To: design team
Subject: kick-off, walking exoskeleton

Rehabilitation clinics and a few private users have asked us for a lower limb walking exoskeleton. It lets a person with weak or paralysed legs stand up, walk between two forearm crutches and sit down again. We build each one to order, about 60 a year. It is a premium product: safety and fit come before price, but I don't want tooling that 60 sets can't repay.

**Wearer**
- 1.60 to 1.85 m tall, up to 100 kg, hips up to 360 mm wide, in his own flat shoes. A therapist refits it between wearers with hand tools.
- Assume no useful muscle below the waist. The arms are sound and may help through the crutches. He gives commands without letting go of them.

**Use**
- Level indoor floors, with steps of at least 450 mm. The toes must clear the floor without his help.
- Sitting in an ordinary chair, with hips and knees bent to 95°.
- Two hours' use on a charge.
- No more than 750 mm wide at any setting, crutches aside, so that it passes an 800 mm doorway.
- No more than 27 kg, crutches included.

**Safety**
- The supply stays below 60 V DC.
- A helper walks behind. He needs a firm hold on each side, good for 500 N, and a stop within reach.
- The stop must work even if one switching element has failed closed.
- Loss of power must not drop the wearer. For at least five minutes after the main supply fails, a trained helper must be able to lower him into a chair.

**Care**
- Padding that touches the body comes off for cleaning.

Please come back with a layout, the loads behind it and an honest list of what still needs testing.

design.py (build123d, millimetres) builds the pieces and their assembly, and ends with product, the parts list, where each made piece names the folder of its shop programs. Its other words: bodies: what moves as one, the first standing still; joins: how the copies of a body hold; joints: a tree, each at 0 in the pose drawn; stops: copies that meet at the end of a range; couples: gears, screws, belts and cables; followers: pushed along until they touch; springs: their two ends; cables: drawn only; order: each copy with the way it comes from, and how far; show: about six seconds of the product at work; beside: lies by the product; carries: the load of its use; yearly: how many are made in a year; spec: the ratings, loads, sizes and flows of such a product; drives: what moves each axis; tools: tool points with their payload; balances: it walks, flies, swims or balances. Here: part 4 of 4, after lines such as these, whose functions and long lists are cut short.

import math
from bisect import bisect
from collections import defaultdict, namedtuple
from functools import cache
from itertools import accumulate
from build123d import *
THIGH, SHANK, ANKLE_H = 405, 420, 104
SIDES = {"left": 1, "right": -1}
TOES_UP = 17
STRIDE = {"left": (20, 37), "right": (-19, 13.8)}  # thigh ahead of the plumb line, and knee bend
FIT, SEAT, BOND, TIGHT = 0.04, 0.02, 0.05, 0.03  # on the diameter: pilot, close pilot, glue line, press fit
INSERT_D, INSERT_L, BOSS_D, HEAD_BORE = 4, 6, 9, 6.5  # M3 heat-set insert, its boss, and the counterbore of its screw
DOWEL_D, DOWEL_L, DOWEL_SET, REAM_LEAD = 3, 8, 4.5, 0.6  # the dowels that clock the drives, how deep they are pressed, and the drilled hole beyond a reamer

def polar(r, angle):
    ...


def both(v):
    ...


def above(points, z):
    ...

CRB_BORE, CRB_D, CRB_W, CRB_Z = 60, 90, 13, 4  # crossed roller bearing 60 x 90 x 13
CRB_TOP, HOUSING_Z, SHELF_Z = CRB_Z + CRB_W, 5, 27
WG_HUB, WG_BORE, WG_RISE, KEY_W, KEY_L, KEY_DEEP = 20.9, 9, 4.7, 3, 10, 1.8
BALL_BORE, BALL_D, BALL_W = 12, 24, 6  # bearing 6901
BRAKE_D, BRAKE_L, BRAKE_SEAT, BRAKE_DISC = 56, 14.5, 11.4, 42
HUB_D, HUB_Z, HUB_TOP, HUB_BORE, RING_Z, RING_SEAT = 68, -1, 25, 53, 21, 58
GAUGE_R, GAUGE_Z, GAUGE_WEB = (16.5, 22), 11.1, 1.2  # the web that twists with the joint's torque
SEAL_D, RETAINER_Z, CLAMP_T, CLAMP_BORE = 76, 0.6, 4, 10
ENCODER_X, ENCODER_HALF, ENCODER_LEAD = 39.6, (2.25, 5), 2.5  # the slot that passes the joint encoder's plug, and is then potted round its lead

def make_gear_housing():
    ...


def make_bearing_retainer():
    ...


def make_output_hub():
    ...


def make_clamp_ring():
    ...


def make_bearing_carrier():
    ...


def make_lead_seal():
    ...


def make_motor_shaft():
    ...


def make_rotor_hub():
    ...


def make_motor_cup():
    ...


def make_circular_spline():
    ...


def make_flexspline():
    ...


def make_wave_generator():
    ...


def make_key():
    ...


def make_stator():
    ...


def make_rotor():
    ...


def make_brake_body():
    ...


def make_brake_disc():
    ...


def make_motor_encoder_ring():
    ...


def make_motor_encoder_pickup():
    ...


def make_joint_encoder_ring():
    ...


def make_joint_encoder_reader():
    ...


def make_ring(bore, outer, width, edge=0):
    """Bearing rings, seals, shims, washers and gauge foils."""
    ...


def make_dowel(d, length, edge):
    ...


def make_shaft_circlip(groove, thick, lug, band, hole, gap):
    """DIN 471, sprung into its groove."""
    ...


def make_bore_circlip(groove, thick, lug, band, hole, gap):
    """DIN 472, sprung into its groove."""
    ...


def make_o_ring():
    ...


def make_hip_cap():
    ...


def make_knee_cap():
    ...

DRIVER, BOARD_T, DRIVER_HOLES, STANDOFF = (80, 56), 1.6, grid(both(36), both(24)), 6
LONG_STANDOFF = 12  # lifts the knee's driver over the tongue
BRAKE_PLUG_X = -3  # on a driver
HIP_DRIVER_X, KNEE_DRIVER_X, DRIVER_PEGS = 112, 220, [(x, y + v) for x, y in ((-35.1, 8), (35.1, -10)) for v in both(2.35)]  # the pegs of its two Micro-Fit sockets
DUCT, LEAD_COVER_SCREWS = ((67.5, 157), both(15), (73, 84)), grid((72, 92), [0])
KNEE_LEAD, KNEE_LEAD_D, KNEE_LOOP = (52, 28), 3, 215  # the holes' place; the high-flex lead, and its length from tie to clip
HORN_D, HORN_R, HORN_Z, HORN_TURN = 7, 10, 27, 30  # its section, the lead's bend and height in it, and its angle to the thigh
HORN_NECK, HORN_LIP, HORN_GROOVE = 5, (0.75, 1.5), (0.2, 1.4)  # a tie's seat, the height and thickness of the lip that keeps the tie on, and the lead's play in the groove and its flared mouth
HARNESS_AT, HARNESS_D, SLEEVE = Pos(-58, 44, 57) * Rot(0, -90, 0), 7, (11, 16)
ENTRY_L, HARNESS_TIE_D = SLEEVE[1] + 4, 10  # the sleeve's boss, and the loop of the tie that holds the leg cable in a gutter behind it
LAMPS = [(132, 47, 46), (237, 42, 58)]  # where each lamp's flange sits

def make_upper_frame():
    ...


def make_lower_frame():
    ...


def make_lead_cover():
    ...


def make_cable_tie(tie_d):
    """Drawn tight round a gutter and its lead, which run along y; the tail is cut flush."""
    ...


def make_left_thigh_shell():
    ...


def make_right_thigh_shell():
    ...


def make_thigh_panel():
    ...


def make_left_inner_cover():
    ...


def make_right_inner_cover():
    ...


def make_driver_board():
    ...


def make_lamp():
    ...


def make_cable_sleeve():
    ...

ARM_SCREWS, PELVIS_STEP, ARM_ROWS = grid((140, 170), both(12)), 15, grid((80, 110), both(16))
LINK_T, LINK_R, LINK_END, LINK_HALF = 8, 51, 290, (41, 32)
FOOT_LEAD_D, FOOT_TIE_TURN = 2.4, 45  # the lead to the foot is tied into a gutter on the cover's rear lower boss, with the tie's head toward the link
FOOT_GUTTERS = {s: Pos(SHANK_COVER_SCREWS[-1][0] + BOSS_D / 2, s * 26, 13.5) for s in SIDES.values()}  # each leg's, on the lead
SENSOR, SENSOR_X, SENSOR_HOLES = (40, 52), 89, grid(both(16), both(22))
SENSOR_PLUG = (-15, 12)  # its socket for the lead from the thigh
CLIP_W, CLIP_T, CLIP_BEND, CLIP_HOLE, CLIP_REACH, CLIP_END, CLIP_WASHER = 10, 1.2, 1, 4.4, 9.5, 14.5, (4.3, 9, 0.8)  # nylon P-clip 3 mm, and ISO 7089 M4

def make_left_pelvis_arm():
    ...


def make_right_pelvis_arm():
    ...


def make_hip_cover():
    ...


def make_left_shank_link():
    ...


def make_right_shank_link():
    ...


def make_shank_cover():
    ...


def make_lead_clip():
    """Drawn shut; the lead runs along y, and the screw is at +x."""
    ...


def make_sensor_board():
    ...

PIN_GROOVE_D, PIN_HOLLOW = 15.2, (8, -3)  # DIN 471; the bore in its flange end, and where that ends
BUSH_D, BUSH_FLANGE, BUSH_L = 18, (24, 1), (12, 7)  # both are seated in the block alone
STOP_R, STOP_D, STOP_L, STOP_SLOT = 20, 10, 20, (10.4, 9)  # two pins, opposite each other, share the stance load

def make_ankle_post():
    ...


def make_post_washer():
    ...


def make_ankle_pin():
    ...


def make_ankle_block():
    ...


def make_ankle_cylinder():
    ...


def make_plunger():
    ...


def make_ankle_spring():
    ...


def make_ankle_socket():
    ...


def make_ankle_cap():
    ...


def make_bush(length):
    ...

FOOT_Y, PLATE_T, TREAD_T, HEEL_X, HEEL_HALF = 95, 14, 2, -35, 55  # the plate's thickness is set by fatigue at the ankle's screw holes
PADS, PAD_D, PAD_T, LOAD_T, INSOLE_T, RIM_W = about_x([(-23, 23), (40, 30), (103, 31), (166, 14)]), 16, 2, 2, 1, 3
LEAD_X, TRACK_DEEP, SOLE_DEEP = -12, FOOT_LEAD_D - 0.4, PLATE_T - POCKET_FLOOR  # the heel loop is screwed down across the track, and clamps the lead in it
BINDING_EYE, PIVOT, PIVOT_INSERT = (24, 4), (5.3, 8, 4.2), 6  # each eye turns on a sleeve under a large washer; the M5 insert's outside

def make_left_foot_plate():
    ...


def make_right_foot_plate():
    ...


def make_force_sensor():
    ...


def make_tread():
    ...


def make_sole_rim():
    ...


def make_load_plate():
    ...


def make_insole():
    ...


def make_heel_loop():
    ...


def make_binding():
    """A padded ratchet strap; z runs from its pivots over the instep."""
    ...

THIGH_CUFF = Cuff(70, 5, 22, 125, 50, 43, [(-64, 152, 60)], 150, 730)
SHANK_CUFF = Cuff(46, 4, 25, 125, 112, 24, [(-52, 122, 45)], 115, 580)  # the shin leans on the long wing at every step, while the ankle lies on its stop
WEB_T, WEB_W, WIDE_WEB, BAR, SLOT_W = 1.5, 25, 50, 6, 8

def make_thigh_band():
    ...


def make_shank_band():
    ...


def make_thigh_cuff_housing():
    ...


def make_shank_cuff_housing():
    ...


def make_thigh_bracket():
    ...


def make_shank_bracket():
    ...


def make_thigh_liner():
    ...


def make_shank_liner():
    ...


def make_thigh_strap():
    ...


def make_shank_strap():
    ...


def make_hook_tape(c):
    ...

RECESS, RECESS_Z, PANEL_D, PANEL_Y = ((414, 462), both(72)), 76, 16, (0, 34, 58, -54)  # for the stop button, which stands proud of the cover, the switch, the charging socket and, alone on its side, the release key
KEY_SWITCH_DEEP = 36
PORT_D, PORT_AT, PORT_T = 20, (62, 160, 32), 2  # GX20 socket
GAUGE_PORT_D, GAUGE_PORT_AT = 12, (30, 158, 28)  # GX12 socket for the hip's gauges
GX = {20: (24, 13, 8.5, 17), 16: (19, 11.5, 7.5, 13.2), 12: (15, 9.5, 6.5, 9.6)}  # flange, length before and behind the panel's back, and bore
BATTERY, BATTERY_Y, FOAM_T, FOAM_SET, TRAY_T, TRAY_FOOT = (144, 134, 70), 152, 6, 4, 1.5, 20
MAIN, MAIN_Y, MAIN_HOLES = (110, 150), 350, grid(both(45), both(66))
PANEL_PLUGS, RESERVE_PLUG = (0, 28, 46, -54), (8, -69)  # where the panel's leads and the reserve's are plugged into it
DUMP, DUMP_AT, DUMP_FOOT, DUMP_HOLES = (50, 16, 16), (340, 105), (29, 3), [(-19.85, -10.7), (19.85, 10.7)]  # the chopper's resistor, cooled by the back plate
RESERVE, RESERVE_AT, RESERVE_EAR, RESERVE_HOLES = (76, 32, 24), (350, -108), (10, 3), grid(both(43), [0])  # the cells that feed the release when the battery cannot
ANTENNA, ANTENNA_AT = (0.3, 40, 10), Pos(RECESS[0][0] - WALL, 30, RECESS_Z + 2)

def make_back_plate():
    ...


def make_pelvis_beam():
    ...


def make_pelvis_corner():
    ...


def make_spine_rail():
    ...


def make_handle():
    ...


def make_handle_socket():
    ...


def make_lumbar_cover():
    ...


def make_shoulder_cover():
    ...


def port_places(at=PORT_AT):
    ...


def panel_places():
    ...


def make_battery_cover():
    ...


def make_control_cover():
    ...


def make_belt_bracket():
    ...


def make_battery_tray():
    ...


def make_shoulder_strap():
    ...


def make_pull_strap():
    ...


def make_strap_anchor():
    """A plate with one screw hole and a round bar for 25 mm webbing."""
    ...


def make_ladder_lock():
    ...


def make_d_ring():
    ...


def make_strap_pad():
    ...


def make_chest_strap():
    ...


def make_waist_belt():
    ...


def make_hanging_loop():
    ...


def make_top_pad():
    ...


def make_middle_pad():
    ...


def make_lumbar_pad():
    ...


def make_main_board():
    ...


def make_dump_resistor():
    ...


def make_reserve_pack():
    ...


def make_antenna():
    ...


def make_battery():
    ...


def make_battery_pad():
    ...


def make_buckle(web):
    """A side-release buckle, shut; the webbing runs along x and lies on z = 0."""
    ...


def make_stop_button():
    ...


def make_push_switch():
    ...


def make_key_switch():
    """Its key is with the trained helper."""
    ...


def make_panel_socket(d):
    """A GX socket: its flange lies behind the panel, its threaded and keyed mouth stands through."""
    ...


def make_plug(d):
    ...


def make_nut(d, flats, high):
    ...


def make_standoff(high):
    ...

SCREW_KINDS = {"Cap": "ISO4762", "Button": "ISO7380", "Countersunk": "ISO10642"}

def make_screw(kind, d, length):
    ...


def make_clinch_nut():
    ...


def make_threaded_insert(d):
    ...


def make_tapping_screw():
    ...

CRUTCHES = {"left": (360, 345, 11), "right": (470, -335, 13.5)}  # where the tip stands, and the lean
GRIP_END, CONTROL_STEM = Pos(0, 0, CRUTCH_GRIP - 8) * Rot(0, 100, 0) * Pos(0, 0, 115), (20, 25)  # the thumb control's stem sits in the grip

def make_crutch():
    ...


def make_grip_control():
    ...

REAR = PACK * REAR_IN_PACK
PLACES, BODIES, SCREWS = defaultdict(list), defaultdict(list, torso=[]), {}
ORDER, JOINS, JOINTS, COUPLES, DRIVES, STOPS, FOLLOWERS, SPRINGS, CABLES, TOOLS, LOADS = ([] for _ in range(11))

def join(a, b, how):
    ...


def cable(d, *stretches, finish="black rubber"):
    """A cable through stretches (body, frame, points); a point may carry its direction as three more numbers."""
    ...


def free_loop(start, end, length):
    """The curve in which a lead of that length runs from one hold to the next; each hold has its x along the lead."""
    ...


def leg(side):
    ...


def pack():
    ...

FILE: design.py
def wire_leg(s, thigh, shank, foot, arm, horn, clip):
    def on(link, *points):
        """Points as on a left leg."""
        return (*link, [tuple(v * (s if k % 3 == 1 else 1) for k, v in enumerate(p)) for p in points])

    def ducted(y):
        return [(THIGH - x, y, sum(DUCT[2]) / 2, -1, 0, 0) for x in DUCT[0]]

    def looped(y, side, far):
        """From the knee through the duct, along one side of its driver and back round: slack for the longest thigh."""
        return [*ducted(y), (far + 24, side * 22, 78), (far, 0, 77), (far + 24, -side * 24, 75)]

    rear, x0, z0 = ("torso", REAR), HARNESS_AT.position.X, HARNESS_AT.position.Z
    cable(HARNESS_D, on(rear, (PORT_AT[0], PORT_AT[1] + 34, PORT_AT[2], 0, 1, 0), (PORT_AT[0], PORT_AT[1] + 48, PORT_AT[2], 0, 1, 0), (75, 255, -5), (150, 262, -70)),
          on(thigh, (x0 - 60, 44, z0, 1, 0, 0), (x0 - 16, 44, z0, 1, 0, 0), (-5, 44, z0, 1, 0, 0), (28, 38, 61.5), (48, 24, 63), (76, 8, 59, 1, -0.3, 0)))
    cable(5, on(rear, (MAIN_Y - 50, 40, 15, -1, 0, 0), (262, 55, 18), (215, 92, 24), (110, 100, 30), (PORT_AT[0], PORT_AT[1] - 11, PORT_AT[2], 0, 1, 0)))
    cable(4, (*thigh, [(28, 3, 72.4, 1, 0, 0), (50, 3, 72), (80, 5, 68), (115, 8, 67), (138, 8, 63)]), finish="red plastic")  # hip phases
    cable(2.5, (*thigh, [(27, -3, 71.5, 1, 0, 0), (50, -4, 71), (80, -10, 67), (100, -20, 60)]), finish="grey plastic")  # hip Hall sensors and motor encoder
    cable(2, (*thigh, [(BRAKE_D / 2, 0, 80, 1, 0, -0.3), (42, -1, 75.5), (58, 4, 72), (90, 16, 67), (HIP_DRIVER_X + BRAKE_PLUG_X, 23.5, 60, 0.5, 0, -1)]), finish="blue plastic")  # hip brake
    cable(2.5, (*thigh, [(ENCODER_X, 0, SHELF_Z, 0, 0, 1), (ENCODER_X, 0, 53, 0, 0, 1), (49, -6, 62), (80, -17, 64), (120, -21, 60)]), finish="grey plastic")  # hip joint encoder
    cable(4, (*thigh, [(149, -10, 59, 1, 0, 0), (182, 8, 63, 1, 0, 0)]))  # power and CAN to the knee driver
    cable(4, (*thigh, [(THIGH - 28, -3, 72.4, -1, 0, 0), (THIGH - 48, -4, 73), *looped(-5.5, 1, 195), (248, -20, 71), (274, -5, 67), (260, 8.5, 63, -1, 0, 0)]), finish="red plastic")  # knee phases
    cable(2.5, (*thigh, [(THIGH - 27, 3, 71.5, -1, 0, 0), (THIGH - 48, 1, 72), *looped(-1.5, 1, 160), (200, -24, 73), (208, -23.5, 66, 0, 0, -1)]), finish="grey plastic")  # knee Hall sensors and motor encoder
    cable(2, (*thigh, [(THIGH - BRAKE_D / 2, 0, 80, -1, 0, -0.3), (THIGH - 50, 1, 75), *looped(1.5, -1, 160), (207, 24, 74), (KNEE_DRIVER_X + BRAKE_PLUG_X, 23.5, 66, 0, 0, -1)]), finish="blue plastic")  # knee brake
    cable(2.5, (*thigh, [(THIGH - ENCODER_X, 0, SHELF_Z, 0, 0, 1), (THIGH - ENCODER_X, 0, 53, 0, 0, 1), (THIGH - 52, 5, 69), *looped(5, 1, 180), (220, -24, 74), (228, -23.5, 66, 0, 0, -1)]), finish="grey plastic")  # knee joint encoder
    for (x, y, z), (socket_x, socket_z) in zip(LAMPS, ((HIP_DRIVER_X + 12, 60), (KNEE_DRIVER_X + 12, 66))):
        for leg_x, colour in zip(both(1.3), ("red", "black")):
            cable(1, on(thigh, (x + leg_x, y - 5, z, 0, -1, 0), (x + leg_x - 3, y - 10, z + 10), (x + leg_x - 6, y - 15, 72)), (*thigh, [(socket_x + leg_x, 22, socket_z, 0, 0, -1)]), finish=f"{colour} plastic")
    loop, (plug_x, plug_y) = free_loop(horn * Pos(HORN_NECK / 2, 0), clip * Pos(-CLIP_W / 2, 0), KNEE_LOOP), (SENSOR_X + SENSOR_PLUG[0], SENSOR_PLUG[1])
    slack = [(link[0], Location(), [(*(loop @ f), *(loop % f)) for f in parts]) for link, parts in ((thigh, (0, 1 / 6, 1 / 3)), (shank, (3 / 4, 1)))]  # only the tie and the clip hold it
    cable(KNEE_LEAD_D, (*thigh, [(185, -8, 66, 0, 0, 1), (170, -17, 77), (150, 0, 79), (170, 20, 80)]),
          on(thigh, (215, -14, 80), *[(*p[:3], 1, 0, 0) for p in ducted(-10.5)[::-1]], (THIGH - 56, -19, 70), (THIGH - KNEE_LEAD[0], -KNEE_LEAD[1], 48, 0, 0, -1)),
          (thigh[0], horn, [(x, 0, HORN_R + z, -z, 0, x) for x, z in (polar(HORN_R, a) for a in (180, 225, 270))]), *slack,
          (shank[0], clip, [(CLIP_W / 2, 0, 0, 1, 0, 0), (13.5, 0, 3.5, 1, 0, 1), (17, 0, 12, 0, 0, 1)]),
          (*shank, [(62, -4, 40, 0, 0, 1), (65, 0, 48.5), (71, 8, 48.5), (plug_x, plug_y, 40, 0, 0, -1), (plug_x, plug_y, 13, 0, 0, -1)]))  # power and CAN to the shank
    cable(2, (*shank, [(19, 0, GAUGE_Z - 0.5, 0, 0, -1), (19, 0, 4, 0, 0, -1), (26, 0, -2.8, 1, 0, 0), (56, 0, -2.8, 1, 0, 0), (65, 0, 6, 0, 0, 1), (74, 0, 14, 1, 0, 0)]), finish="grey plastic")  # knee gauges
    cable(2, ("torso", arm, [(19, 0, GAUGE_Z - 0.5, 0, 0, -1), (19, 0, 4, 0, 0, -1), (26, 0, -2.8, 1, 0, 0), (68, 0, -2.8, 1, 0, 0), (95, 0, 5), (125, 0, 14)]),
          on(rear, (20, 226, -20), (GAUGE_PORT_AT[0], 222, 15), (GAUGE_PORT_AT[0], 200, GAUGE_PORT_AT[2], 0, -1, 0), (GAUGE_PORT_AT[0], GAUGE_PORT_AT[1] + 24, GAUGE_PORT_AT[2], 0, -1, 0)))  # hip gauges
    cable(2, on(rear, (GAUGE_PORT_AT[0], GAUGE_PORT_AT[1] - 9, GAUGE_PORT_AT[2], 0, -1, 0), (40, 126, 20), (75, 112, 14), (215, 100, 12), (262, 66, 10), (MAIN_Y - 30, 66, 16)))
    cable(FOOT_LEAD_D, (*shank, [(106, 10, 13, 0, 0, 1), (118, 10, 25, 1, 0, 0)]), on(shank, (175, 24, 21)), (shank[0], shank[1] * FOOT_GUTTERS[s], [(x, 0, 0, 1, 0, 0) for x in both(BOSS_D)]),
          on(shank, (LINK_END - 8, 18.5, 12, 1, 0, 0), (LINK_END + 2, 18.5, 12, 1, 0, 0), (325, 50, -5)),
          on(foot, (-80, 85, 75), (-42, 70, 30), (LEAD_X - 4, 62, 10), *[(LEAD_X, y, -TRACK_DEEP / 2, 0, -1, 0) for y in (HEEL_HALF, 13)], (-20, 0, -3)))  # force sensors
    for x, y in PADS:  # their flat tails lie under the load plate
        way_in = math.copysign(1, y)
        tail = [(v, way_in * (12 - x / 16), 0.3, 1, 0, 0) for v in (-8, x - 12)] if x > 0 else [(x, way_in * 10, 0.3)]
        cable(0.3, on(foot, (-20, 0, -3), *tail, (x, y - way_in * PAD_D / 2, 0.2, 0, way_in, 0)), finish="grey plastic")


def wire_pack():
    rear, top = ("torso", REAR), BATTERY_Y + BATTERY[0] / 2
    cable(6, (*rear, [(top - 30, BATTERY[1] / 2, 25, 0.5, 1, 0), (top, BATTERY[1] / 2 + 14, 24), (250, 45, 22), (275, 5, 18), (MAIN_Y - 50, 0, 15, 1, 0, 0)]), finish="red plastic")
    for place, deep, plug_y in zip(panel_places(), (30, 26, 10, KEY_SWITCH_DEEP), PANEL_PLUGS):
        x, y, z = place.position
        cable(3, (*rear, [(x, y, z - deep, 0, 0, -1), (x - 14, (y + plug_y) / 2, 20), (MAIN_Y + 50, plug_y, 15, -1, 0, 0)]))
    x, y = MAIN_Y + RESERVE_PLUG[0], RESERVE_PLUG[1]
    cable(3, (*rear, [(x, RESERVE_AT[1] + RESERVE[1] / 2, 18, 0, 1, 0.5), (x, y - 9, 25), (x, y, 15, 0, 0, -1)]), finish="red plastic")
    for k, colour in zip((-1, 1), ("red", "black")):
        cable(1.6, (*rear, [(DUMP_AT[0] + k * (DUMP[0] / 2 + 10), DUMP_AT[1], DUMP[2] / 2, 0, -1, 0.5), (MAIN_Y + k * 25, 75, 38), (MAIN_Y + 12, 50 + k, 15, 0, 0, -1)]), finish=f"{colour} plastic")
    x, y, z = ANTENNA_AT.position
    cable(1.1, (*rear, [(x - 1, y, z + 5, 0, 0, -1), (x - 12, 50, 45), (MAIN_Y + 26, 64, 11, 0, 0, -1)]))


MAIN_LINE = pack()
for leg_side in SIDES:
    leg_steps, arm_frame = leg(leg_side)
    MAIN_LINE.take(leg_steps, arm_frame, travel=300)
    MAIN_LINE.screws("Cap", 6, 25, arm_frame, above(ARM_SCREWS, 0))
for plug_name, plug_at in (("Leg plug", PORT_AT), ("Gauge plug", GAUGE_PORT_AT)):
    MAIN_LINE.many(plug_name, [REAR * p * Pos(0, 0, -PORT_T) for p in port_places(plug_at)])
for tip_x, tip_y, lean in CRUTCHES.values():
    stance = Pos(tip_x, tip_y, 15 * math.sin(math.radians(lean))) * Rot(0, -lean, 0)
    crutch_copy = MAIN_LINE.fit("Crutch", stance, (0, math.copysign(1, tip_y), 0))
    join(MAIN_LINE.fit("Grip control", stance * GRIP_END, travel=40), crutch_copy, "press")
wire_pack()

if __name__ == "__main__":
    def copies(name, piece):
        return [place * piece for place in PLACES[name]]

    assembly = Compound(children=[
        *copies("Back plate", make_back_plate()),  # Back plate
        *copies("Clinch nut", make_clinch_nut()),  # Clinch nut
        *copies("Pelvis beam", make_pelvis_beam()),  # Pelvis beam
        *copies("Spine rail", make_spine_rail()),  # Spine rail
        *copies("Pelvis corner", make_pelvis_corner()),  # Pelvis corner
        *copies("Handle", make_handle()),  # Handle
        *copies("Handle socket", make_handle_socket()),  # Handle socket
        *copies("Lumbar cover", make_lumbar_cover()),  # Lumbar cover
        *copies("Threaded insert", make_threaded_insert(3)),  # Threaded insert
        *copies("Pivot insert", make_threaded_insert(5)),  # Pivot insert
        *copies("Belt bracket", make_belt_bracket()),  # Belt bracket
        *copies("Waist belt", make_waist_belt()),  # Waist belt
        *copies("Belt buckle", make_buckle(WIDE_WEB)),  # Belt buckle
        *copies("Strap washer", make_ring(4.3, 12, 1)),  # Strap washer
        *copies("Shoulder cover", make_shoulder_cover()),  # Shoulder cover
        *copies("Standoff", make_standoff(STANDOFF)),  # Standoff
        *copies("Long standoff", make_standoff(LONG_STANDOFF)),  # Long standoff
        *copies("Main board", make_main_board()),  # Main board
        *copies("Dump resistor", make_dump_resistor()),  # Dump resistor
        *copies("Reserve pack", make_reserve_pack()),  # Reserve pack
        *copies("Battery pad", make_battery_pad()),  # Battery pad
        *copies("Battery", make_battery()),  # Battery
        *copies("Battery tray", make_battery_tray()),  # Battery tray
        *copies("Battery cover", make_battery_cover()),  # Battery cover
        *copies("Leg socket", make_panel_socket(PORT_D)),  # Leg socket
        *copies("Leg socket nut", make_nut(PORT_D, 23, 2)),  # Leg socket nut
        *copies("Gauge socket", make_panel_socket(GAUGE_PORT_D)),  # Gauge socket
        *copies("Gauge socket nut", make_nut(GAUGE_PORT_D, 14, 2)),  # Gauge socket nut
        *copies("Control cover", make_control_cover()),  # Control cover
        *copies("Stop button", make_stop_button()),  # Stop button
        *copies("Power switch", make_push_switch()),  # Power switch
        *copies("Release button", make_key_switch()),  # Release button
        *copies("Antenna", make_antenna()),  # Antenna
        *copies("Charging socket", make_panel_socket(PANEL_D)),  # Charging socket
        *copies("Panel nut", make_nut(PANEL_D, 18, 2)),  # Panel nut
        *copies("Hanging loop", make_hanging_loop()),  # Hanging loop
        *copies("Lumbar pad", make_lumbar_pad()),  # Lumbar pad
        *copies("Middle pad", make_middle_pad()),  # Middle pad
        *copies("Top pad", make_top_pad()),  # Top pad
        *copies("Chest buckle", make_buckle(WEB_W)),  # Chest buckle
        *copies("Shoulder strap", make_shoulder_strap()),  # Shoulder strap
        *copies("Pull strap", make_pull_strap()),  # Pull strap
        *copies("Strap anchor", make_strap_anchor()),  # Strap anchor
        *copies("Ladder lock", make_ladder_lock()),  # Ladder lock
        *copies("D-ring", make_d_ring()),  # D-ring
        *copies("Strap pad", make_strap_pad()),  # Strap pad
        *copies("Chest strap", make_chest_strap()),  # Chest strap
        *copies("Output hub", make_output_hub()),  # Output hub
        *copies("Dowel", make_dowel(DOWEL_D, DOWEL_L, 0.3)),  # Dowel
        *copies("Torque gauge", make_ring(2 * GAUGE_R[0] + 1, 2 * GAUGE_R[1] - 1, 0.5)),  # Torque gauge
        *copies("Output bearing inner ring", make_ring(CRB_BORE, 74.2, CRB_W, 0.6)),  # Output bearing inner ring
        *copies("Output bearing outer ring", make_ring(74.3, CRB_D, CRB_W, 0.6)),  # Output bearing outer ring
        *copies("Hub circlip", make_shaft_circlip(57, 2, 7.4, 5.8, 2.5, 6.3)),  # Hub circlip
        *copies("Joint encoder ring", make_joint_encoder_ring()),  # Joint encoder ring
        *copies("Bearing retainer", make_bearing_retainer()),  # Bearing retainer
        *copies("Output seal", make_ring(HUB_D - FIT, SEAL_D, 3, 0.4)),  # Output seal
        *copies("Rotor hub", make_rotor_hub()),  # Rotor hub
        *copies("Motor rotor", make_rotor()),  # Motor rotor
        *copies("Motor encoder ring", make_motor_encoder_ring()),  # Motor encoder ring
        *copies("Bearing carrier", make_bearing_carrier()),  # Bearing carrier
        *copies("Input bearing inner ring", make_ring(BALL_BORE, 15.8, BALL_W, 0.3)),  # Input bearing inner ring
        *copies("Input bearing outer ring", make_ring(15.9, BALL_D, BALL_W, 0.3)),  # Input bearing outer ring
        *copies("Carrier circlip", make_bore_circlip(25.2, 1.2, 4.4, 2.6, 2, 5.2)),  # Carrier circlip
        *copies("Motor shaft", make_motor_shaft()),  # Motor shaft
        *copies("Shim ring", make_ring(WG_BORE, 15, 1)),  # Shim ring
        *copies("Key", make_key()),  # Key
        *copies("Wave generator", make_wave_generator()),  # Wave generator
        *copies("End washer", make_ring(3.2, 12, 1)),  # End washer
        *copies("Motor cup", make_motor_cup()),  # Motor cup
        *copies("Motor encoder pickup", make_motor_encoder_pickup()),  # Motor encoder pickup
        *copies("Motor stator", make_stator()),  # Motor stator
        *copies("Gear housing", make_gear_housing()),  # Gear housing
        *copies("Joint encoder reader", make_joint_encoder_reader()),  # Joint encoder reader
        *copies("Flexspline", make_flexspline()),  # Flexspline
        *copies("Clamp ring", make_clamp_ring()),  # Clamp ring
        *copies("Circular spline", make_circular_spline()),  # Circular spline
        *copies("O-ring", make_o_ring()),  # O-ring
        *copies("Lead seal", make_lead_seal()),  # Lead seal
        *copies("Brake body", make_brake_body()),  # Brake body
        *copies("Brake disc", make_brake_disc()),  # Brake disc
        *copies("Upper thigh frame", make_upper_frame()),  # Upper thigh frame
        *copies("Driver board", make_driver_board()),  # Driver board
        *copies("Left inner cover", make_left_inner_cover()),  # Left inner cover
        *copies("Lamp", make_lamp()),  # Lamp
        *copies("Lower thigh frame", make_lower_frame()),  # Lower thigh frame
        *copies("Lead cover", make_lead_cover()),  # Lead cover
        *copies("Cable tie", make_cable_tie(HORN_D)),  # Cable tie

        *copies("Harness tie", make_cable_tie(HARNESS_TIE_D)),  # Harness tie
        *copies("Knee cap", make_knee_cap()),  # Knee cap
        *copies("Left thigh shell", make_left_thigh_shell()),  # Left thigh shell
        *copies("Thigh panel", make_thigh_panel()),  # Thigh panel
        *copies("Cable sleeve", make_cable_sleeve()),  # Cable sleeve
        *copies("Hip cap", make_hip_cap()),  # Hip cap
        *copies("Thigh band", make_thigh_band()),  # Thigh band
        *copies("Thigh cuff housing", make_thigh_cuff_housing()),  # Thigh cuff housing
        *copies("Thigh cuff bracket", make_thigh_bracket()),  # Thigh cuff bracket
        *copies("Thigh liner", make_thigh_liner()),  # Thigh liner
        *copies("Thigh strap", make_thigh_strap()),  # Thigh strap
        *copies("Thigh hook tape", make_hook_tape(THIGH_CUFF)),  # Thigh hook tape
        *copies("Left pelvis arm", make_left_pelvis_arm()),  # Left pelvis arm
        *copies("Right pelvis arm", make_right_pelvis_arm()),  # Right pelvis arm
        *copies("Hip cover", make_hip_cover()),  # Hip cover
        *copies("Left shank link", make_left_shank_link()),  # Left shank link
        *copies("Right shank link", make_right_shank_link()),  # Right shank link
        *copies("Lead clip", make_lead_clip()),  # Lead clip
        *copies("Clip washer", make_ring(*CLIP_WASHER)),  # Clip washer
        *copies("Sensor board", make_sensor_board()),  # Sensor board
        *copies("Ankle post", make_ankle_post()),  # Ankle post
        *copies("Ankle pin", make_ankle_pin()),  # Ankle pin
        *copies("Ankle cap", make_ankle_cap()),  # Ankle cap
        *copies("Tapping screw", make_tapping_screw()),  # Tapping screw
        *copies("Ankle block", make_ankle_block()),  # Ankle block
        *copies("Ankle cylinder", make_ankle_cylinder()),  # Ankle cylinder
        *copies("Long bush", make_bush(BUSH_L[0])),  # Long bush
        *copies("Short bush", make_bush(BUSH_L[1])),  # Short bush
        *copies("Stop pin", make_dowel(STOP_D, STOP_L, 0.6)),  # Stop pin
        *copies("Pin circlip", make_shaft_circlip(PIN_GROOVE_D, 1, 3.7, 2.2, 1.7, 3.6)),  # Pin circlip
        *copies("Plunger", make_plunger()),  # Plunger
        *copies("Ankle spring", make_ankle_spring()),  # Ankle spring
        *copies("Ankle socket", make_ankle_socket()),  # Ankle socket
        *copies("Left foot plate", make_left_foot_plate()),  # Left foot plate
        *copies("Force sensor", make_force_sensor()),  # Force sensor
        *copies("Sole rim", make_sole_rim()),  # Sole rim
        *copies("Load plate", make_load_plate()),  # Load plate
        *copies("Insole", make_insole()),  # Insole
        *copies("Heel loop", make_heel_loop()),  # Heel loop
        *copies("Binding", make_binding()),  # Binding
        *copies("Pivot sleeve", make_ring(*PIVOT)),  # Pivot sleeve
        *copies("Pivot washer", make_ring(5.3, 15, 1)),  # Pivot washer
        *copies("Tread", make_tread()),  # Tread
        *copies("Post washer", make_post_washer()),  # Post washer
        *copies("Shank cover", make_shank_cover()),  # Shank cover
        *copies("Shank band", make_shank_band()),  # Shank band
        *copies("Shank cuff housing", make_shank_cuff_housing()),  # Shank cuff housing
        *copies("Shank cuff bracket", make_shank_bracket()),  # Shank cuff bracket
        *copies("Shank liner", make_shank_liner()),  # Shank liner
        *copies("Shank strap", make_shank_strap()),  # Shank strap
        *copies("Shank hook tape", make_hook_tape(SHANK_CUFF)),  # Shank hook tape
        *copies("Right inner cover", make_right_inner_cover()),  # Right inner cover
        *copies("Right thigh shell", make_right_thigh_shell()),  # Right thigh shell
        *copies("Right foot plate", make_right_foot_plate()),  # Right foot plate
        *copies("Leg plug", make_plug(PORT_D)),  # Leg plug
        *copies("Gauge plug", make_plug(GAUGE_PORT_D)),  # Gauge plug
        *copies("Crutch", make_crutch()),  # Crutch
        *copies("Grip control", make_grip_control()),  # Grip control
        *copies("Button screw M3x10", make_screw("Button", 3, 10)),  # Button screw M3x10
        *copies("Button screw M3x18", make_screw("Button", 3, 18)),  # Button screw M3x18
        *copies("Button screw M3x8", make_screw("Button", 3, 8)),  # Button screw M3x8
        *copies("Button screw M4x10", make_screw("Button", 4, 10)),  # Button screw M4x10
        *copies("Button screw M4x12", make_screw("Button", 4, 12)),  # Button screw M4x12
        *copies("Button screw M4x8", make_screw("Button", 4, 8)),  # Button screw M4x8
        *copies("Button screw M5x12", make_screw("Button", 5, 12)),  # Button screw M5x12
        *copies("Button screw M5x35", make_screw("Button", 5, 35)),  # Button screw M5x35
        *copies("Button screw M5x55", make_screw("Button", 5, 55)),  # Button screw M5x55
        *copies("Cap screw M2.5x14", make_screw("Cap", 2.5, 14)),  # Cap screw M2.5x14
        *copies("Cap screw M2x4", make_screw("Cap", 2, 4)),  # Cap screw M2x4
        *copies("Cap screw M3x12", make_screw("Cap", 3, 12)),  # Cap screw M3x12
        *copies("Cap screw M3x14", make_screw("Cap", 3, 14)),  # Cap screw M3x14
        *copies("Cap screw M3x6", make_screw("Cap", 3, 6)),  # Cap screw M3x6
        *copies("Cap screw M3x8", make_screw("Cap", 3, 8)),  # Cap screw M3x8
        *copies("Cap screw M4x18", make_screw("Cap", 4, 18)),  # Cap screw M4x18
        *copies("Cap screw M5x16", make_screw("Cap", 5, 16)),  # Cap screw M5x16
        *copies("Cap screw M5x20", make_screw("Cap", 5, 20)),  # Cap screw M5x20
        *copies("Cap screw M6x18", make_screw("Cap", 6, 18)),  # Cap screw M6x18
        *copies("Cap screw M6x25", make_screw("Cap", 6, 25)),  # Cap screw M6x25
        *copies("Cap screw M8x25", make_screw("Cap", 8, 25)),  # Cap screw M8x25
        *copies("Countersunk screw M3x10", make_screw("Countersunk", 3, 10)),  # Countersunk screw M3x10
        *copies("Countersunk screw M3x14", make_screw("Countersunk", 3, 14)),  # Countersunk screw M3x14
        *copies("Countersunk screw M3x16", make_screw("Countersunk", 3, 16)),  # Countersunk screw M3x16
        *copies("Countersunk screw M3x20", make_screw("Countersunk", 3, 20)),  # Countersunk screw M3x20
        *copies("Countersunk screw M4x14", make_screw("Countersunk", 4, 14)),  # Countersunk screw M4x14
        *copies("Countersunk screw M4x18", make_screw("Countersunk", 4, 18)),  # Countersunk screw M4x18
        *copies("Countersunk screw M5x25", make_screw("Countersunk", 5, 25)),  # Countersunk screw M5x25
    ])

BLACK, SATIN, GLOSS, ANODISED, BRIGHT, BLUE, WEBBING = "#1b1c1f paint", "#33363d paint", "#0e0e12 plastic", "#26282c anodised", "aluminium", "#1f56b8 plastic", "#151517 fabric"
AL7075, AL6061 = "aluminium 7075-T6", "aluminium 6061-T6"
MADE = {
    (AL7075, ANODISED): ["Pelvis beam", "Pelvis corner", "Left pelvis arm", "Right pelvis arm", "Gear housing", "Bearing retainer", "Upper thigh frame", "Lower thigh frame", "Left shank link",
                         "Right shank link", "Ankle post", "Ankle block", "Left foot plate", "Right foot plate", "Thigh band", "Shank band"],
    (AL7075, BRIGHT): ["Output hub", "Clamp ring", "Spine rail", "Load plate"],
    (AL6061, BRIGHT): ["Bearing carrier", "Motor cup", "Rotor hub", "Thigh cuff bracket", "Shank cuff bracket"],
    (AL6061, ANODISED): ["Back plate", "Handle socket", "Ankle socket"],
    ("aluminium 6063-T6", BRIGHT): ["Handle"],
    ("aluminium 5052-H32", BRIGHT): ["Battery tray"],
    ("aluminium 5052-H32", ANODISED): ["Belt bracket"],
    ("alloy steel 42CrMo4", "steel"): ["Motor shaft", "Post washer", "Ankle cylinder"],  # the cylinder is quenched and tempered to 1000 MPa
    ("stainless steel 420", "stainless steel"): ["Ankle pin", "Plunger"],
    ("spring steel", "steel"): ["Ankle spring"],  # chrome-silicon valve spring wire VDSiCr
    ("PA12", SATIN): ["Left thigh shell", "Right thigh shell", "Knee cap", "Ankle cap", "Thigh cuff housing", "Shank cuff housing", "Battery cover", "Control cover"],
    ("PA12", BLACK): ["Left inner cover", "Right inner cover", "Hip cover", "Shank cover", "Heel loop", "Lumbar cover", "Shoulder cover", "Lead cover"],
    ("PA12", GLOSS): ["Thigh panel", "Hip cap"],
    ("foam", BLUE): ["Top pad", "Middle pad", "Lumbar pad", "Thigh liner", "Shank liner"],
    ("foam", WEBBING): ["Battery pad", "Sole rim", "Strap pad"],
    ("fabric", WEBBING): ["Shoulder strap", "Pull strap", "Chest strap", "Waist belt", "Hanging loop", "Thigh strap", "Shank strap"],
    ("rubber NR", "black rubber"): ["Tread", "Insole"],
    ("FR4", "green"): ["Main board", "Driver board", "Sensor board"],
}


def bought(name, material=None, finish=None, grams=None, threads=()):
    """threads: (male, d, pitch, from z, to z) on the piece's axis."""
    entry = {"bought": name, "material": material, "finish": finish, "grams": grams, "threads": [{"male": m, "d": d, "pitch": p, "from": [0, 0, a], "to": [0, 0, b]} for m, d, p, a, b in threads]}
    return {k: v for k, v in entry.items() if v}


SPRUNG = {"flexible": True}
GEAR = "strain wave reducer, size 20 cup-type kit of the high-torque series (CSG-20-100-2A), ratio 100, rated 52 N m, peak 107 N m"
MOTOR = "frameless torque motor 70 x 10, bore 40, 0.75 N m continuous, peak 2.1 N m, 48 V, Hall sensors"
ROLLERS = "crossed roller bearing RB 6013, 60 x 90 x 13"
BRAKE = "thin spring-applied brake 1.32 N m, 48 V 11 W, 56 x 14.5"  # 132 N m at the joint, more than the drive's peak
MOTOR_ENCODER, JOINT_ENCODER = "magnetic ring encoder 29, 5 V, 4096 steps", "magnetic ring encoder 65, 5 V, absolute 18 bit"
BOUGHT = {
    "Circular spline": bought(GEAR, "cast iron", "grey steel", 130),
    "Flexspline": bought(GEAR, "alloy steel", "bright steel", 56),
    "Wave generator": bought(GEAR, "bearing steel", "bright steel", 84),
    "Motor stator": bought(MOTOR, "laminated silicon steel, potted copper", "copper", 195),
    "Motor rotor": bought(MOTOR, "steel ring with neodymium magnets", "nickel", 72),
    "Output bearing inner ring": bought(ROLLERS, "bearing steel", "ground steel", 127),
    "Output bearing outer ring": bought(ROLLERS, "bearing steel", "ground steel", 173),
    "Input bearing inner ring": bought("BEARING 6901"),
    "Input bearing outer ring": bought("BEARING 6901"),
    "Brake body": bought(BRAKE, "steel", "zinc steel", 140),
    "Brake disc": bought(BRAKE, "steel", "grey steel", 20),
    "Motor encoder ring": bought(MOTOR_ENCODER, "steel", "black steel", 7),
    "Motor encoder pickup": bought(MOTOR_ENCODER, "FR4", "green plastic", 5),
    "Joint encoder ring": bought(JOINT_ENCODER, "steel", "black steel", 16),
    "Joint encoder reader": bought(JOINT_ENCODER, "potted board", "black plastic", 4),
    "Torque gauge": bought("strain gauge full bridge on a ring foil, 350 ohm, 5 V", "polyimide", "copper", 1),
    "Force sensor": bought("thin-film piezoresistive force sensor 16 x 2 with load puck, two wires, 1200 N, 3.3 V", "polyester", "grey plastic", 0.4),
    "Output seal": bought("lip seal ring 68 x 76 x 3, NBR", "rubber NBR", "black rubber", 4),
    "O-ring": bought("ORING 70x1.5", "rubber NBR"),
    "Lead seal": bought("oil-proof polyurethane sealant", "polyurethane", "black rubber", 0.7),
    "Dowel": bought("ISO2338 3x8"),
    "Hub circlip": bought("shaft circlip DIN 471 60 x 2, groove 57 x 2.15", "spring steel", "blackened steel", 13.3) | SPRUNG,
    "Carrier circlip": bought("bore circlip DIN 472 24 x 1.2, groove 25.2 x 1.3", "spring steel", "blackened steel", 1.4) | SPRUNG,
    "Pin circlip": bought("shaft circlip DIN 471 16 x 1, groove 15.2 x 1.1", "spring steel", "blackened steel", 0.7) | SPRUNG,
    "Shim ring": bought("shim ring DIN 988 9 x 15 x 1", "steel", "steel"),
    "End washer": bought("washer 3.2 x 12 x 1", "steel", "zinc steel"),
    "Key": bought("round-ended key 3 x 3 x 10, DIN 6885", "steel C45", "steel"),
    "Long bush": bought("PTFE-lined flange bush, bore 16, outside 18, 12 long", "bronze, PTFE lined", "bronze", 6.3),
    "Short bush": bought("PTFE-lined flange bush, bore 16, outside 18, 7 long", "bronze, PTFE lined", "bronze", 4.2),
    "Stop pin": bought("hardened dowel pin 10 m6 x 20, steel, ISO 8734", "hardened steel, 60 HRC", "ground steel", 12.3),
    "Pivot sleeve": bought("spacer sleeve 5.3 x 8 x 4.2", "steel", "zinc steel"),
    "Pivot washer": bought("large washer ISO 7093 M5, 5.3 x 15 x 1", "steel", "blackened steel"),
    "Pivot insert": bought("INSERT M5x6"),
    "Strap washer": bought("large washer ISO 7093 M4, 4.3 x 12 x 1", "steel", "blackened steel"),
    "Clinch nut": bought("CLINCH M4"),
    "Threaded insert": bought("INSERT M3x6"),
    "Tapping screw": bought("TAPPING 2.9x16"),
    "Standoff": bought("brass board pillar M3, 6 high, with a 6 mm stud", "brass", "brass", 1.3, [(True, 3, 0.5, 0, -6), (False, 3, 0.5, STANDOFF, 1)]),
    "Long standoff": bought("brass board pillar M3, 12 high, with a 6 mm stud", "brass", "brass", 2.7, [(True, 3, 0.5, 0, -6), (False, 3, 0.5, LONG_STANDOFF, LONG_STANDOFF - 5)]),
    "Lamp": bought("LED 5", finish="#a050ff plastic"),
    "Cable sleeve": bought("cable bend relief sleeve for 7 mm cable", "rubber", "black rubber", 3),
    **{name: bought("cable tie 2.5 x 100, nylon, 80 N", "pa66", "black plastic", 0.3) | SPRUNG for name in ("Cable tie", "Harness tie")},
    "Lead clip": bought("nylon P-clip 3 mm, 10 wide, M4, black", "pa6", "black plastic", 0.5) | SPRUNG,
    "Clip washer": bought("ISO7089 M4"),
    "Dump resistor": bought("aluminium-housed resistor 2.2 ohm 50 W", "aluminium", "#b8963c anodised", 29),
    "Antenna": bought("self-adhesive flexible antenna 2.4 GHz, 40 x 10, with U.FL lead", "polyimide", "black plastic", 1),
    "Grip control": bought("wireless thumb button for a 20 mm grip bore, 2.4 GHz", "plastic", "black plastic", 14),
    "Battery": bought("lithium-ion battery pack 13S3P, 47 V 9 Ah, with protection board, 30 A fuse and thermistor", "cells in a plastic case", "#24487a plastic", 2000),
    "Reserve pack": bought("lithium-polymer pack 13S1P, 47 V 0.15 Ah, 10 C, in a flanged case, with protection board and thermistor", "cells in a plastic case", "#24487a plastic", 85),
    "Stop button": bought("emergency stop mushroom button for a 16 mm hole, 3 NC, 60 V 3 A", "plastic", "red plastic", 22, [(True, PANEL_D, 1, 0, -12)]),
    "Power switch": bought("latching push switch 16 mm, 60 V 3 A", "stainless steel", "stainless steel", 14, [(True, PANEL_D, 1, 0, -14)]),
    "Release button": bought("key switch 16 mm with two keys, spring return to off, 2 NO, 60 V 3 A", "zinc", "#e0b21c paint", 26, [(True, PANEL_D, 1, 0, -14)]),
    "Charging socket": bought("round panel socket GX16-2, 125 V 7 A", "zinc", "nickel", 12, [(True, PANEL_D, 1, 0, GX[PANEL_D][1])]),
    "Panel nut": bought("panel nut M16 x 1", "brass", "nickel", 1.4, [(False, PANEL_D, 1, 0, 2)]),
    "Leg socket": bought("round panel socket GX20-8, 250 V 5 A a contact", "zinc", "nickel", 19, [(True, PORT_D, 1, 0, GX[PORT_D][1])]),
    "Leg socket nut": bought("panel nut M20 x 1", "brass", "nickel", 2.4, [(False, PORT_D, 1, 0, 2)]),
    "Leg plug": bought("round cable plug GX20-8, 250 V 5 A a contact", "zinc", "black steel", 41, [(False, PORT_D, 1, 4.5, GX[PORT_D][1])]),
    "Gauge socket": bought("round panel socket GX12-4, 125 V 5 A", "zinc", "nickel", 6.2, [(True, GAUGE_PORT_D, 1, 0, GX[GAUGE_PORT_D][1])]),
    "Gauge socket nut": bought("panel nut M12 x 1", "brass", "nickel", 1, [(False, GAUGE_PORT_D, 1, 0, 2)]),
    "Gauge plug": bought("round cable plug GX12-4, 125 V 5 A", "zinc", "black steel", 12.6, [(False, GAUGE_PORT_D, 1, 4.5, GX[GAUGE_PORT_D][1])]),
    "Strap anchor": bought("screw-on anchor plate for 25 mm webbing, 3 kN", "stainless steel", "blackened steel", 11),
    "Ladder lock": bought("ladder lock for 25 mm webbing", "acetal (POM)", "black plastic", 3),
    "D-ring": bought("D-ring for 25 mm webbing", "acetal (POM)", "black plastic", 1),
    "Belt buckle": bought("snap buckle for 50 mm webbing, adjustable at both ends", "acetal (POM)", "black plastic", 24),
    "Chest buckle": bought("snap buckle for 25 mm webbing, adjustable at both ends", "acetal (POM)", "black plastic", 8),
    "Thigh hook tape": bought(f"sew-on hook tape, {WIDE_WEB} wide, {THIGH_CUFF.lap} long", "fabric", WEBBING, 2.6),
    "Shank hook tape": bought(f"sew-on hook tape, {WIDE_WEB} wide, {SHANK_CUFF.lap} long", "fabric", WEBBING, 2),
    "Binding": bought("padded ratchet foot strap", "TPU", "black plastic", 85),
    "Crutch": bought("forearm crutch, adjustable", "aluminium", "black paint", 550),
    **{name: bought(f"{SCREW_KINDS[kind]} M{d}x{length}") for name, (kind, d, length) in SCREWS.items()},
}

# One step: thigh ahead of the plumb line, knee bend and toes up, for the leg in front and the leg behind it: heel strike, foot flat, mid-stance and late stance.
# The front knee is straight before the heel lands, and the rear knee bends only when both feet are down; the hips rise 42 mm over the standing leg.
GAIT = [((20, 5, 0), (-20, 10, 20)), ((12, 6, -6), (-17, 30, 20)), ((3, 6, 3), (10, 60, 5)), ((-10, 6, 16), (28, 42, 5))]


def pose(**legs):
    return {f"{side} {joint}": v - now for side, angles in legs.items() for joint, v, now in zip(("hip", "knee", "ankle"), angles, (*STRIDE[side], TOES_UP))}


product = {
    "name": "Fourier X1 walking exoskeleton",
    "yearly": 60,
    "pieces": {**{name: {"folder": name.lower().replace(" ", "_"), "material": material, "finish": finish} for (material, finish), names in MADE.items() for name in names}, **BOUGHT},
    "bodies": dict(BODIES),
    "joins": JOINS,
    "joints": JOINTS,
    "stops": STOPS,
    "couples": COUPLES,
    "followers": FOLLOWERS,
    "springs": SPRINGS,
    "drives": DRIVES,
    "tools": TOOLS,
    "carries": [{"on": ["Insole-1"], "newtons": 1000}],  # a 100 kg wearer on the standing foot
    # Supply rails
    #   PACK  47 V from the battery (13 cells, protection board, 30 A fuse, thermistor): 2.5 mm2 pair to the main board; the charging socket feeds it through a diode and a 3 A fuse on the main board.
    #   DRIVE 47 V, 20 A peak, behind the main board's fuse and DC contactor: 10 A a leg on doubled 1 mm2 cores, through the leg socket and the leg cable to the hip driver, and on to the knee driver. Above 57.7 V a chopper, good for 30 A, switches the dump resistor across it.
    #   COIL  12 V, 0.3 A, from the main board's converter, which the power switch feeds behind a 3 A fuse; through the stop button's first contact to the contactor and the precharge relay. The controller must close the contactor anew.
    #   HOLD  47 V, 0.9 A for a moment and then 0.2 A, from the power switch through the stop button's second and third contacts in series and its own 1.5 A fuse, on its own core to each driver: it feeds the brakes and enables the bridges.
    #         Pressing the button closes all four brakes and stops the motors, whatever the contactor and the controllers do.
    #   FREE  47 V, 0.9 A, through the release key's two contacts in series, on its own core to each driver. The battery and the reserve pack each feed it through their own 2 A fuse and diode; the reserve lasts 9 minutes, and is topped up by the charger.
    #         While the helper holds the key turned, each driver shuts its bridge off, shorts its motor and opens its brake, with no controller: under a 100 kg wearer the knees give way at 15 to 45 degrees a second. Letting go locks them again.
    #   LOGIC 3.3 V, 0.3 A, made on each board. One CAN pair runs in each leg cable to both drivers and on to the sensor board.
    # Each driver feeds one motor (three 1.5 mm2 phases, 15 A peak), its brake (0.23 A to open it, then 0.11 A and 2.4 W), its Hall sensors and motor encoder, its joint encoder, and the lamp beside it.
    # The hip gauges go along the pelvis arm to their own sockets, and on to the main board; the knee gauges and the eight force sensors of the sole go to the shank's sensor board.
    # The wearer commands standing, stepping, sitting and halting with the thumb buttons on the crutches, by radio to the main board's antenna.
    "cables": CABLES,
    "order": ORDER + MAIN_LINE.steps,
    "show": [*[{"move": pose(left=front, right=rear), "seconds": 0.6} for front, rear in GAIT], *[{"move": pose(right=front, left=rear), "seconds": 0.6} for front, rear in GAIT[:3]],
             {"move": pose(right=GAIT[2][0], left=(70, 95, -10)), "seconds": 0.9}, {"move": pose(**{side: (*STRIDE[side], TOES_UP) for side in SIDES}), "seconds": 0.9}],
    "balances": True,
    "beside": ["Crutch-1", "Crutch-2", "Grip control-1", "Grip control-2"],
    "spec": {"grams": 25000, "volts": 47, "run_hours": 2, "loads": LOADS},
}
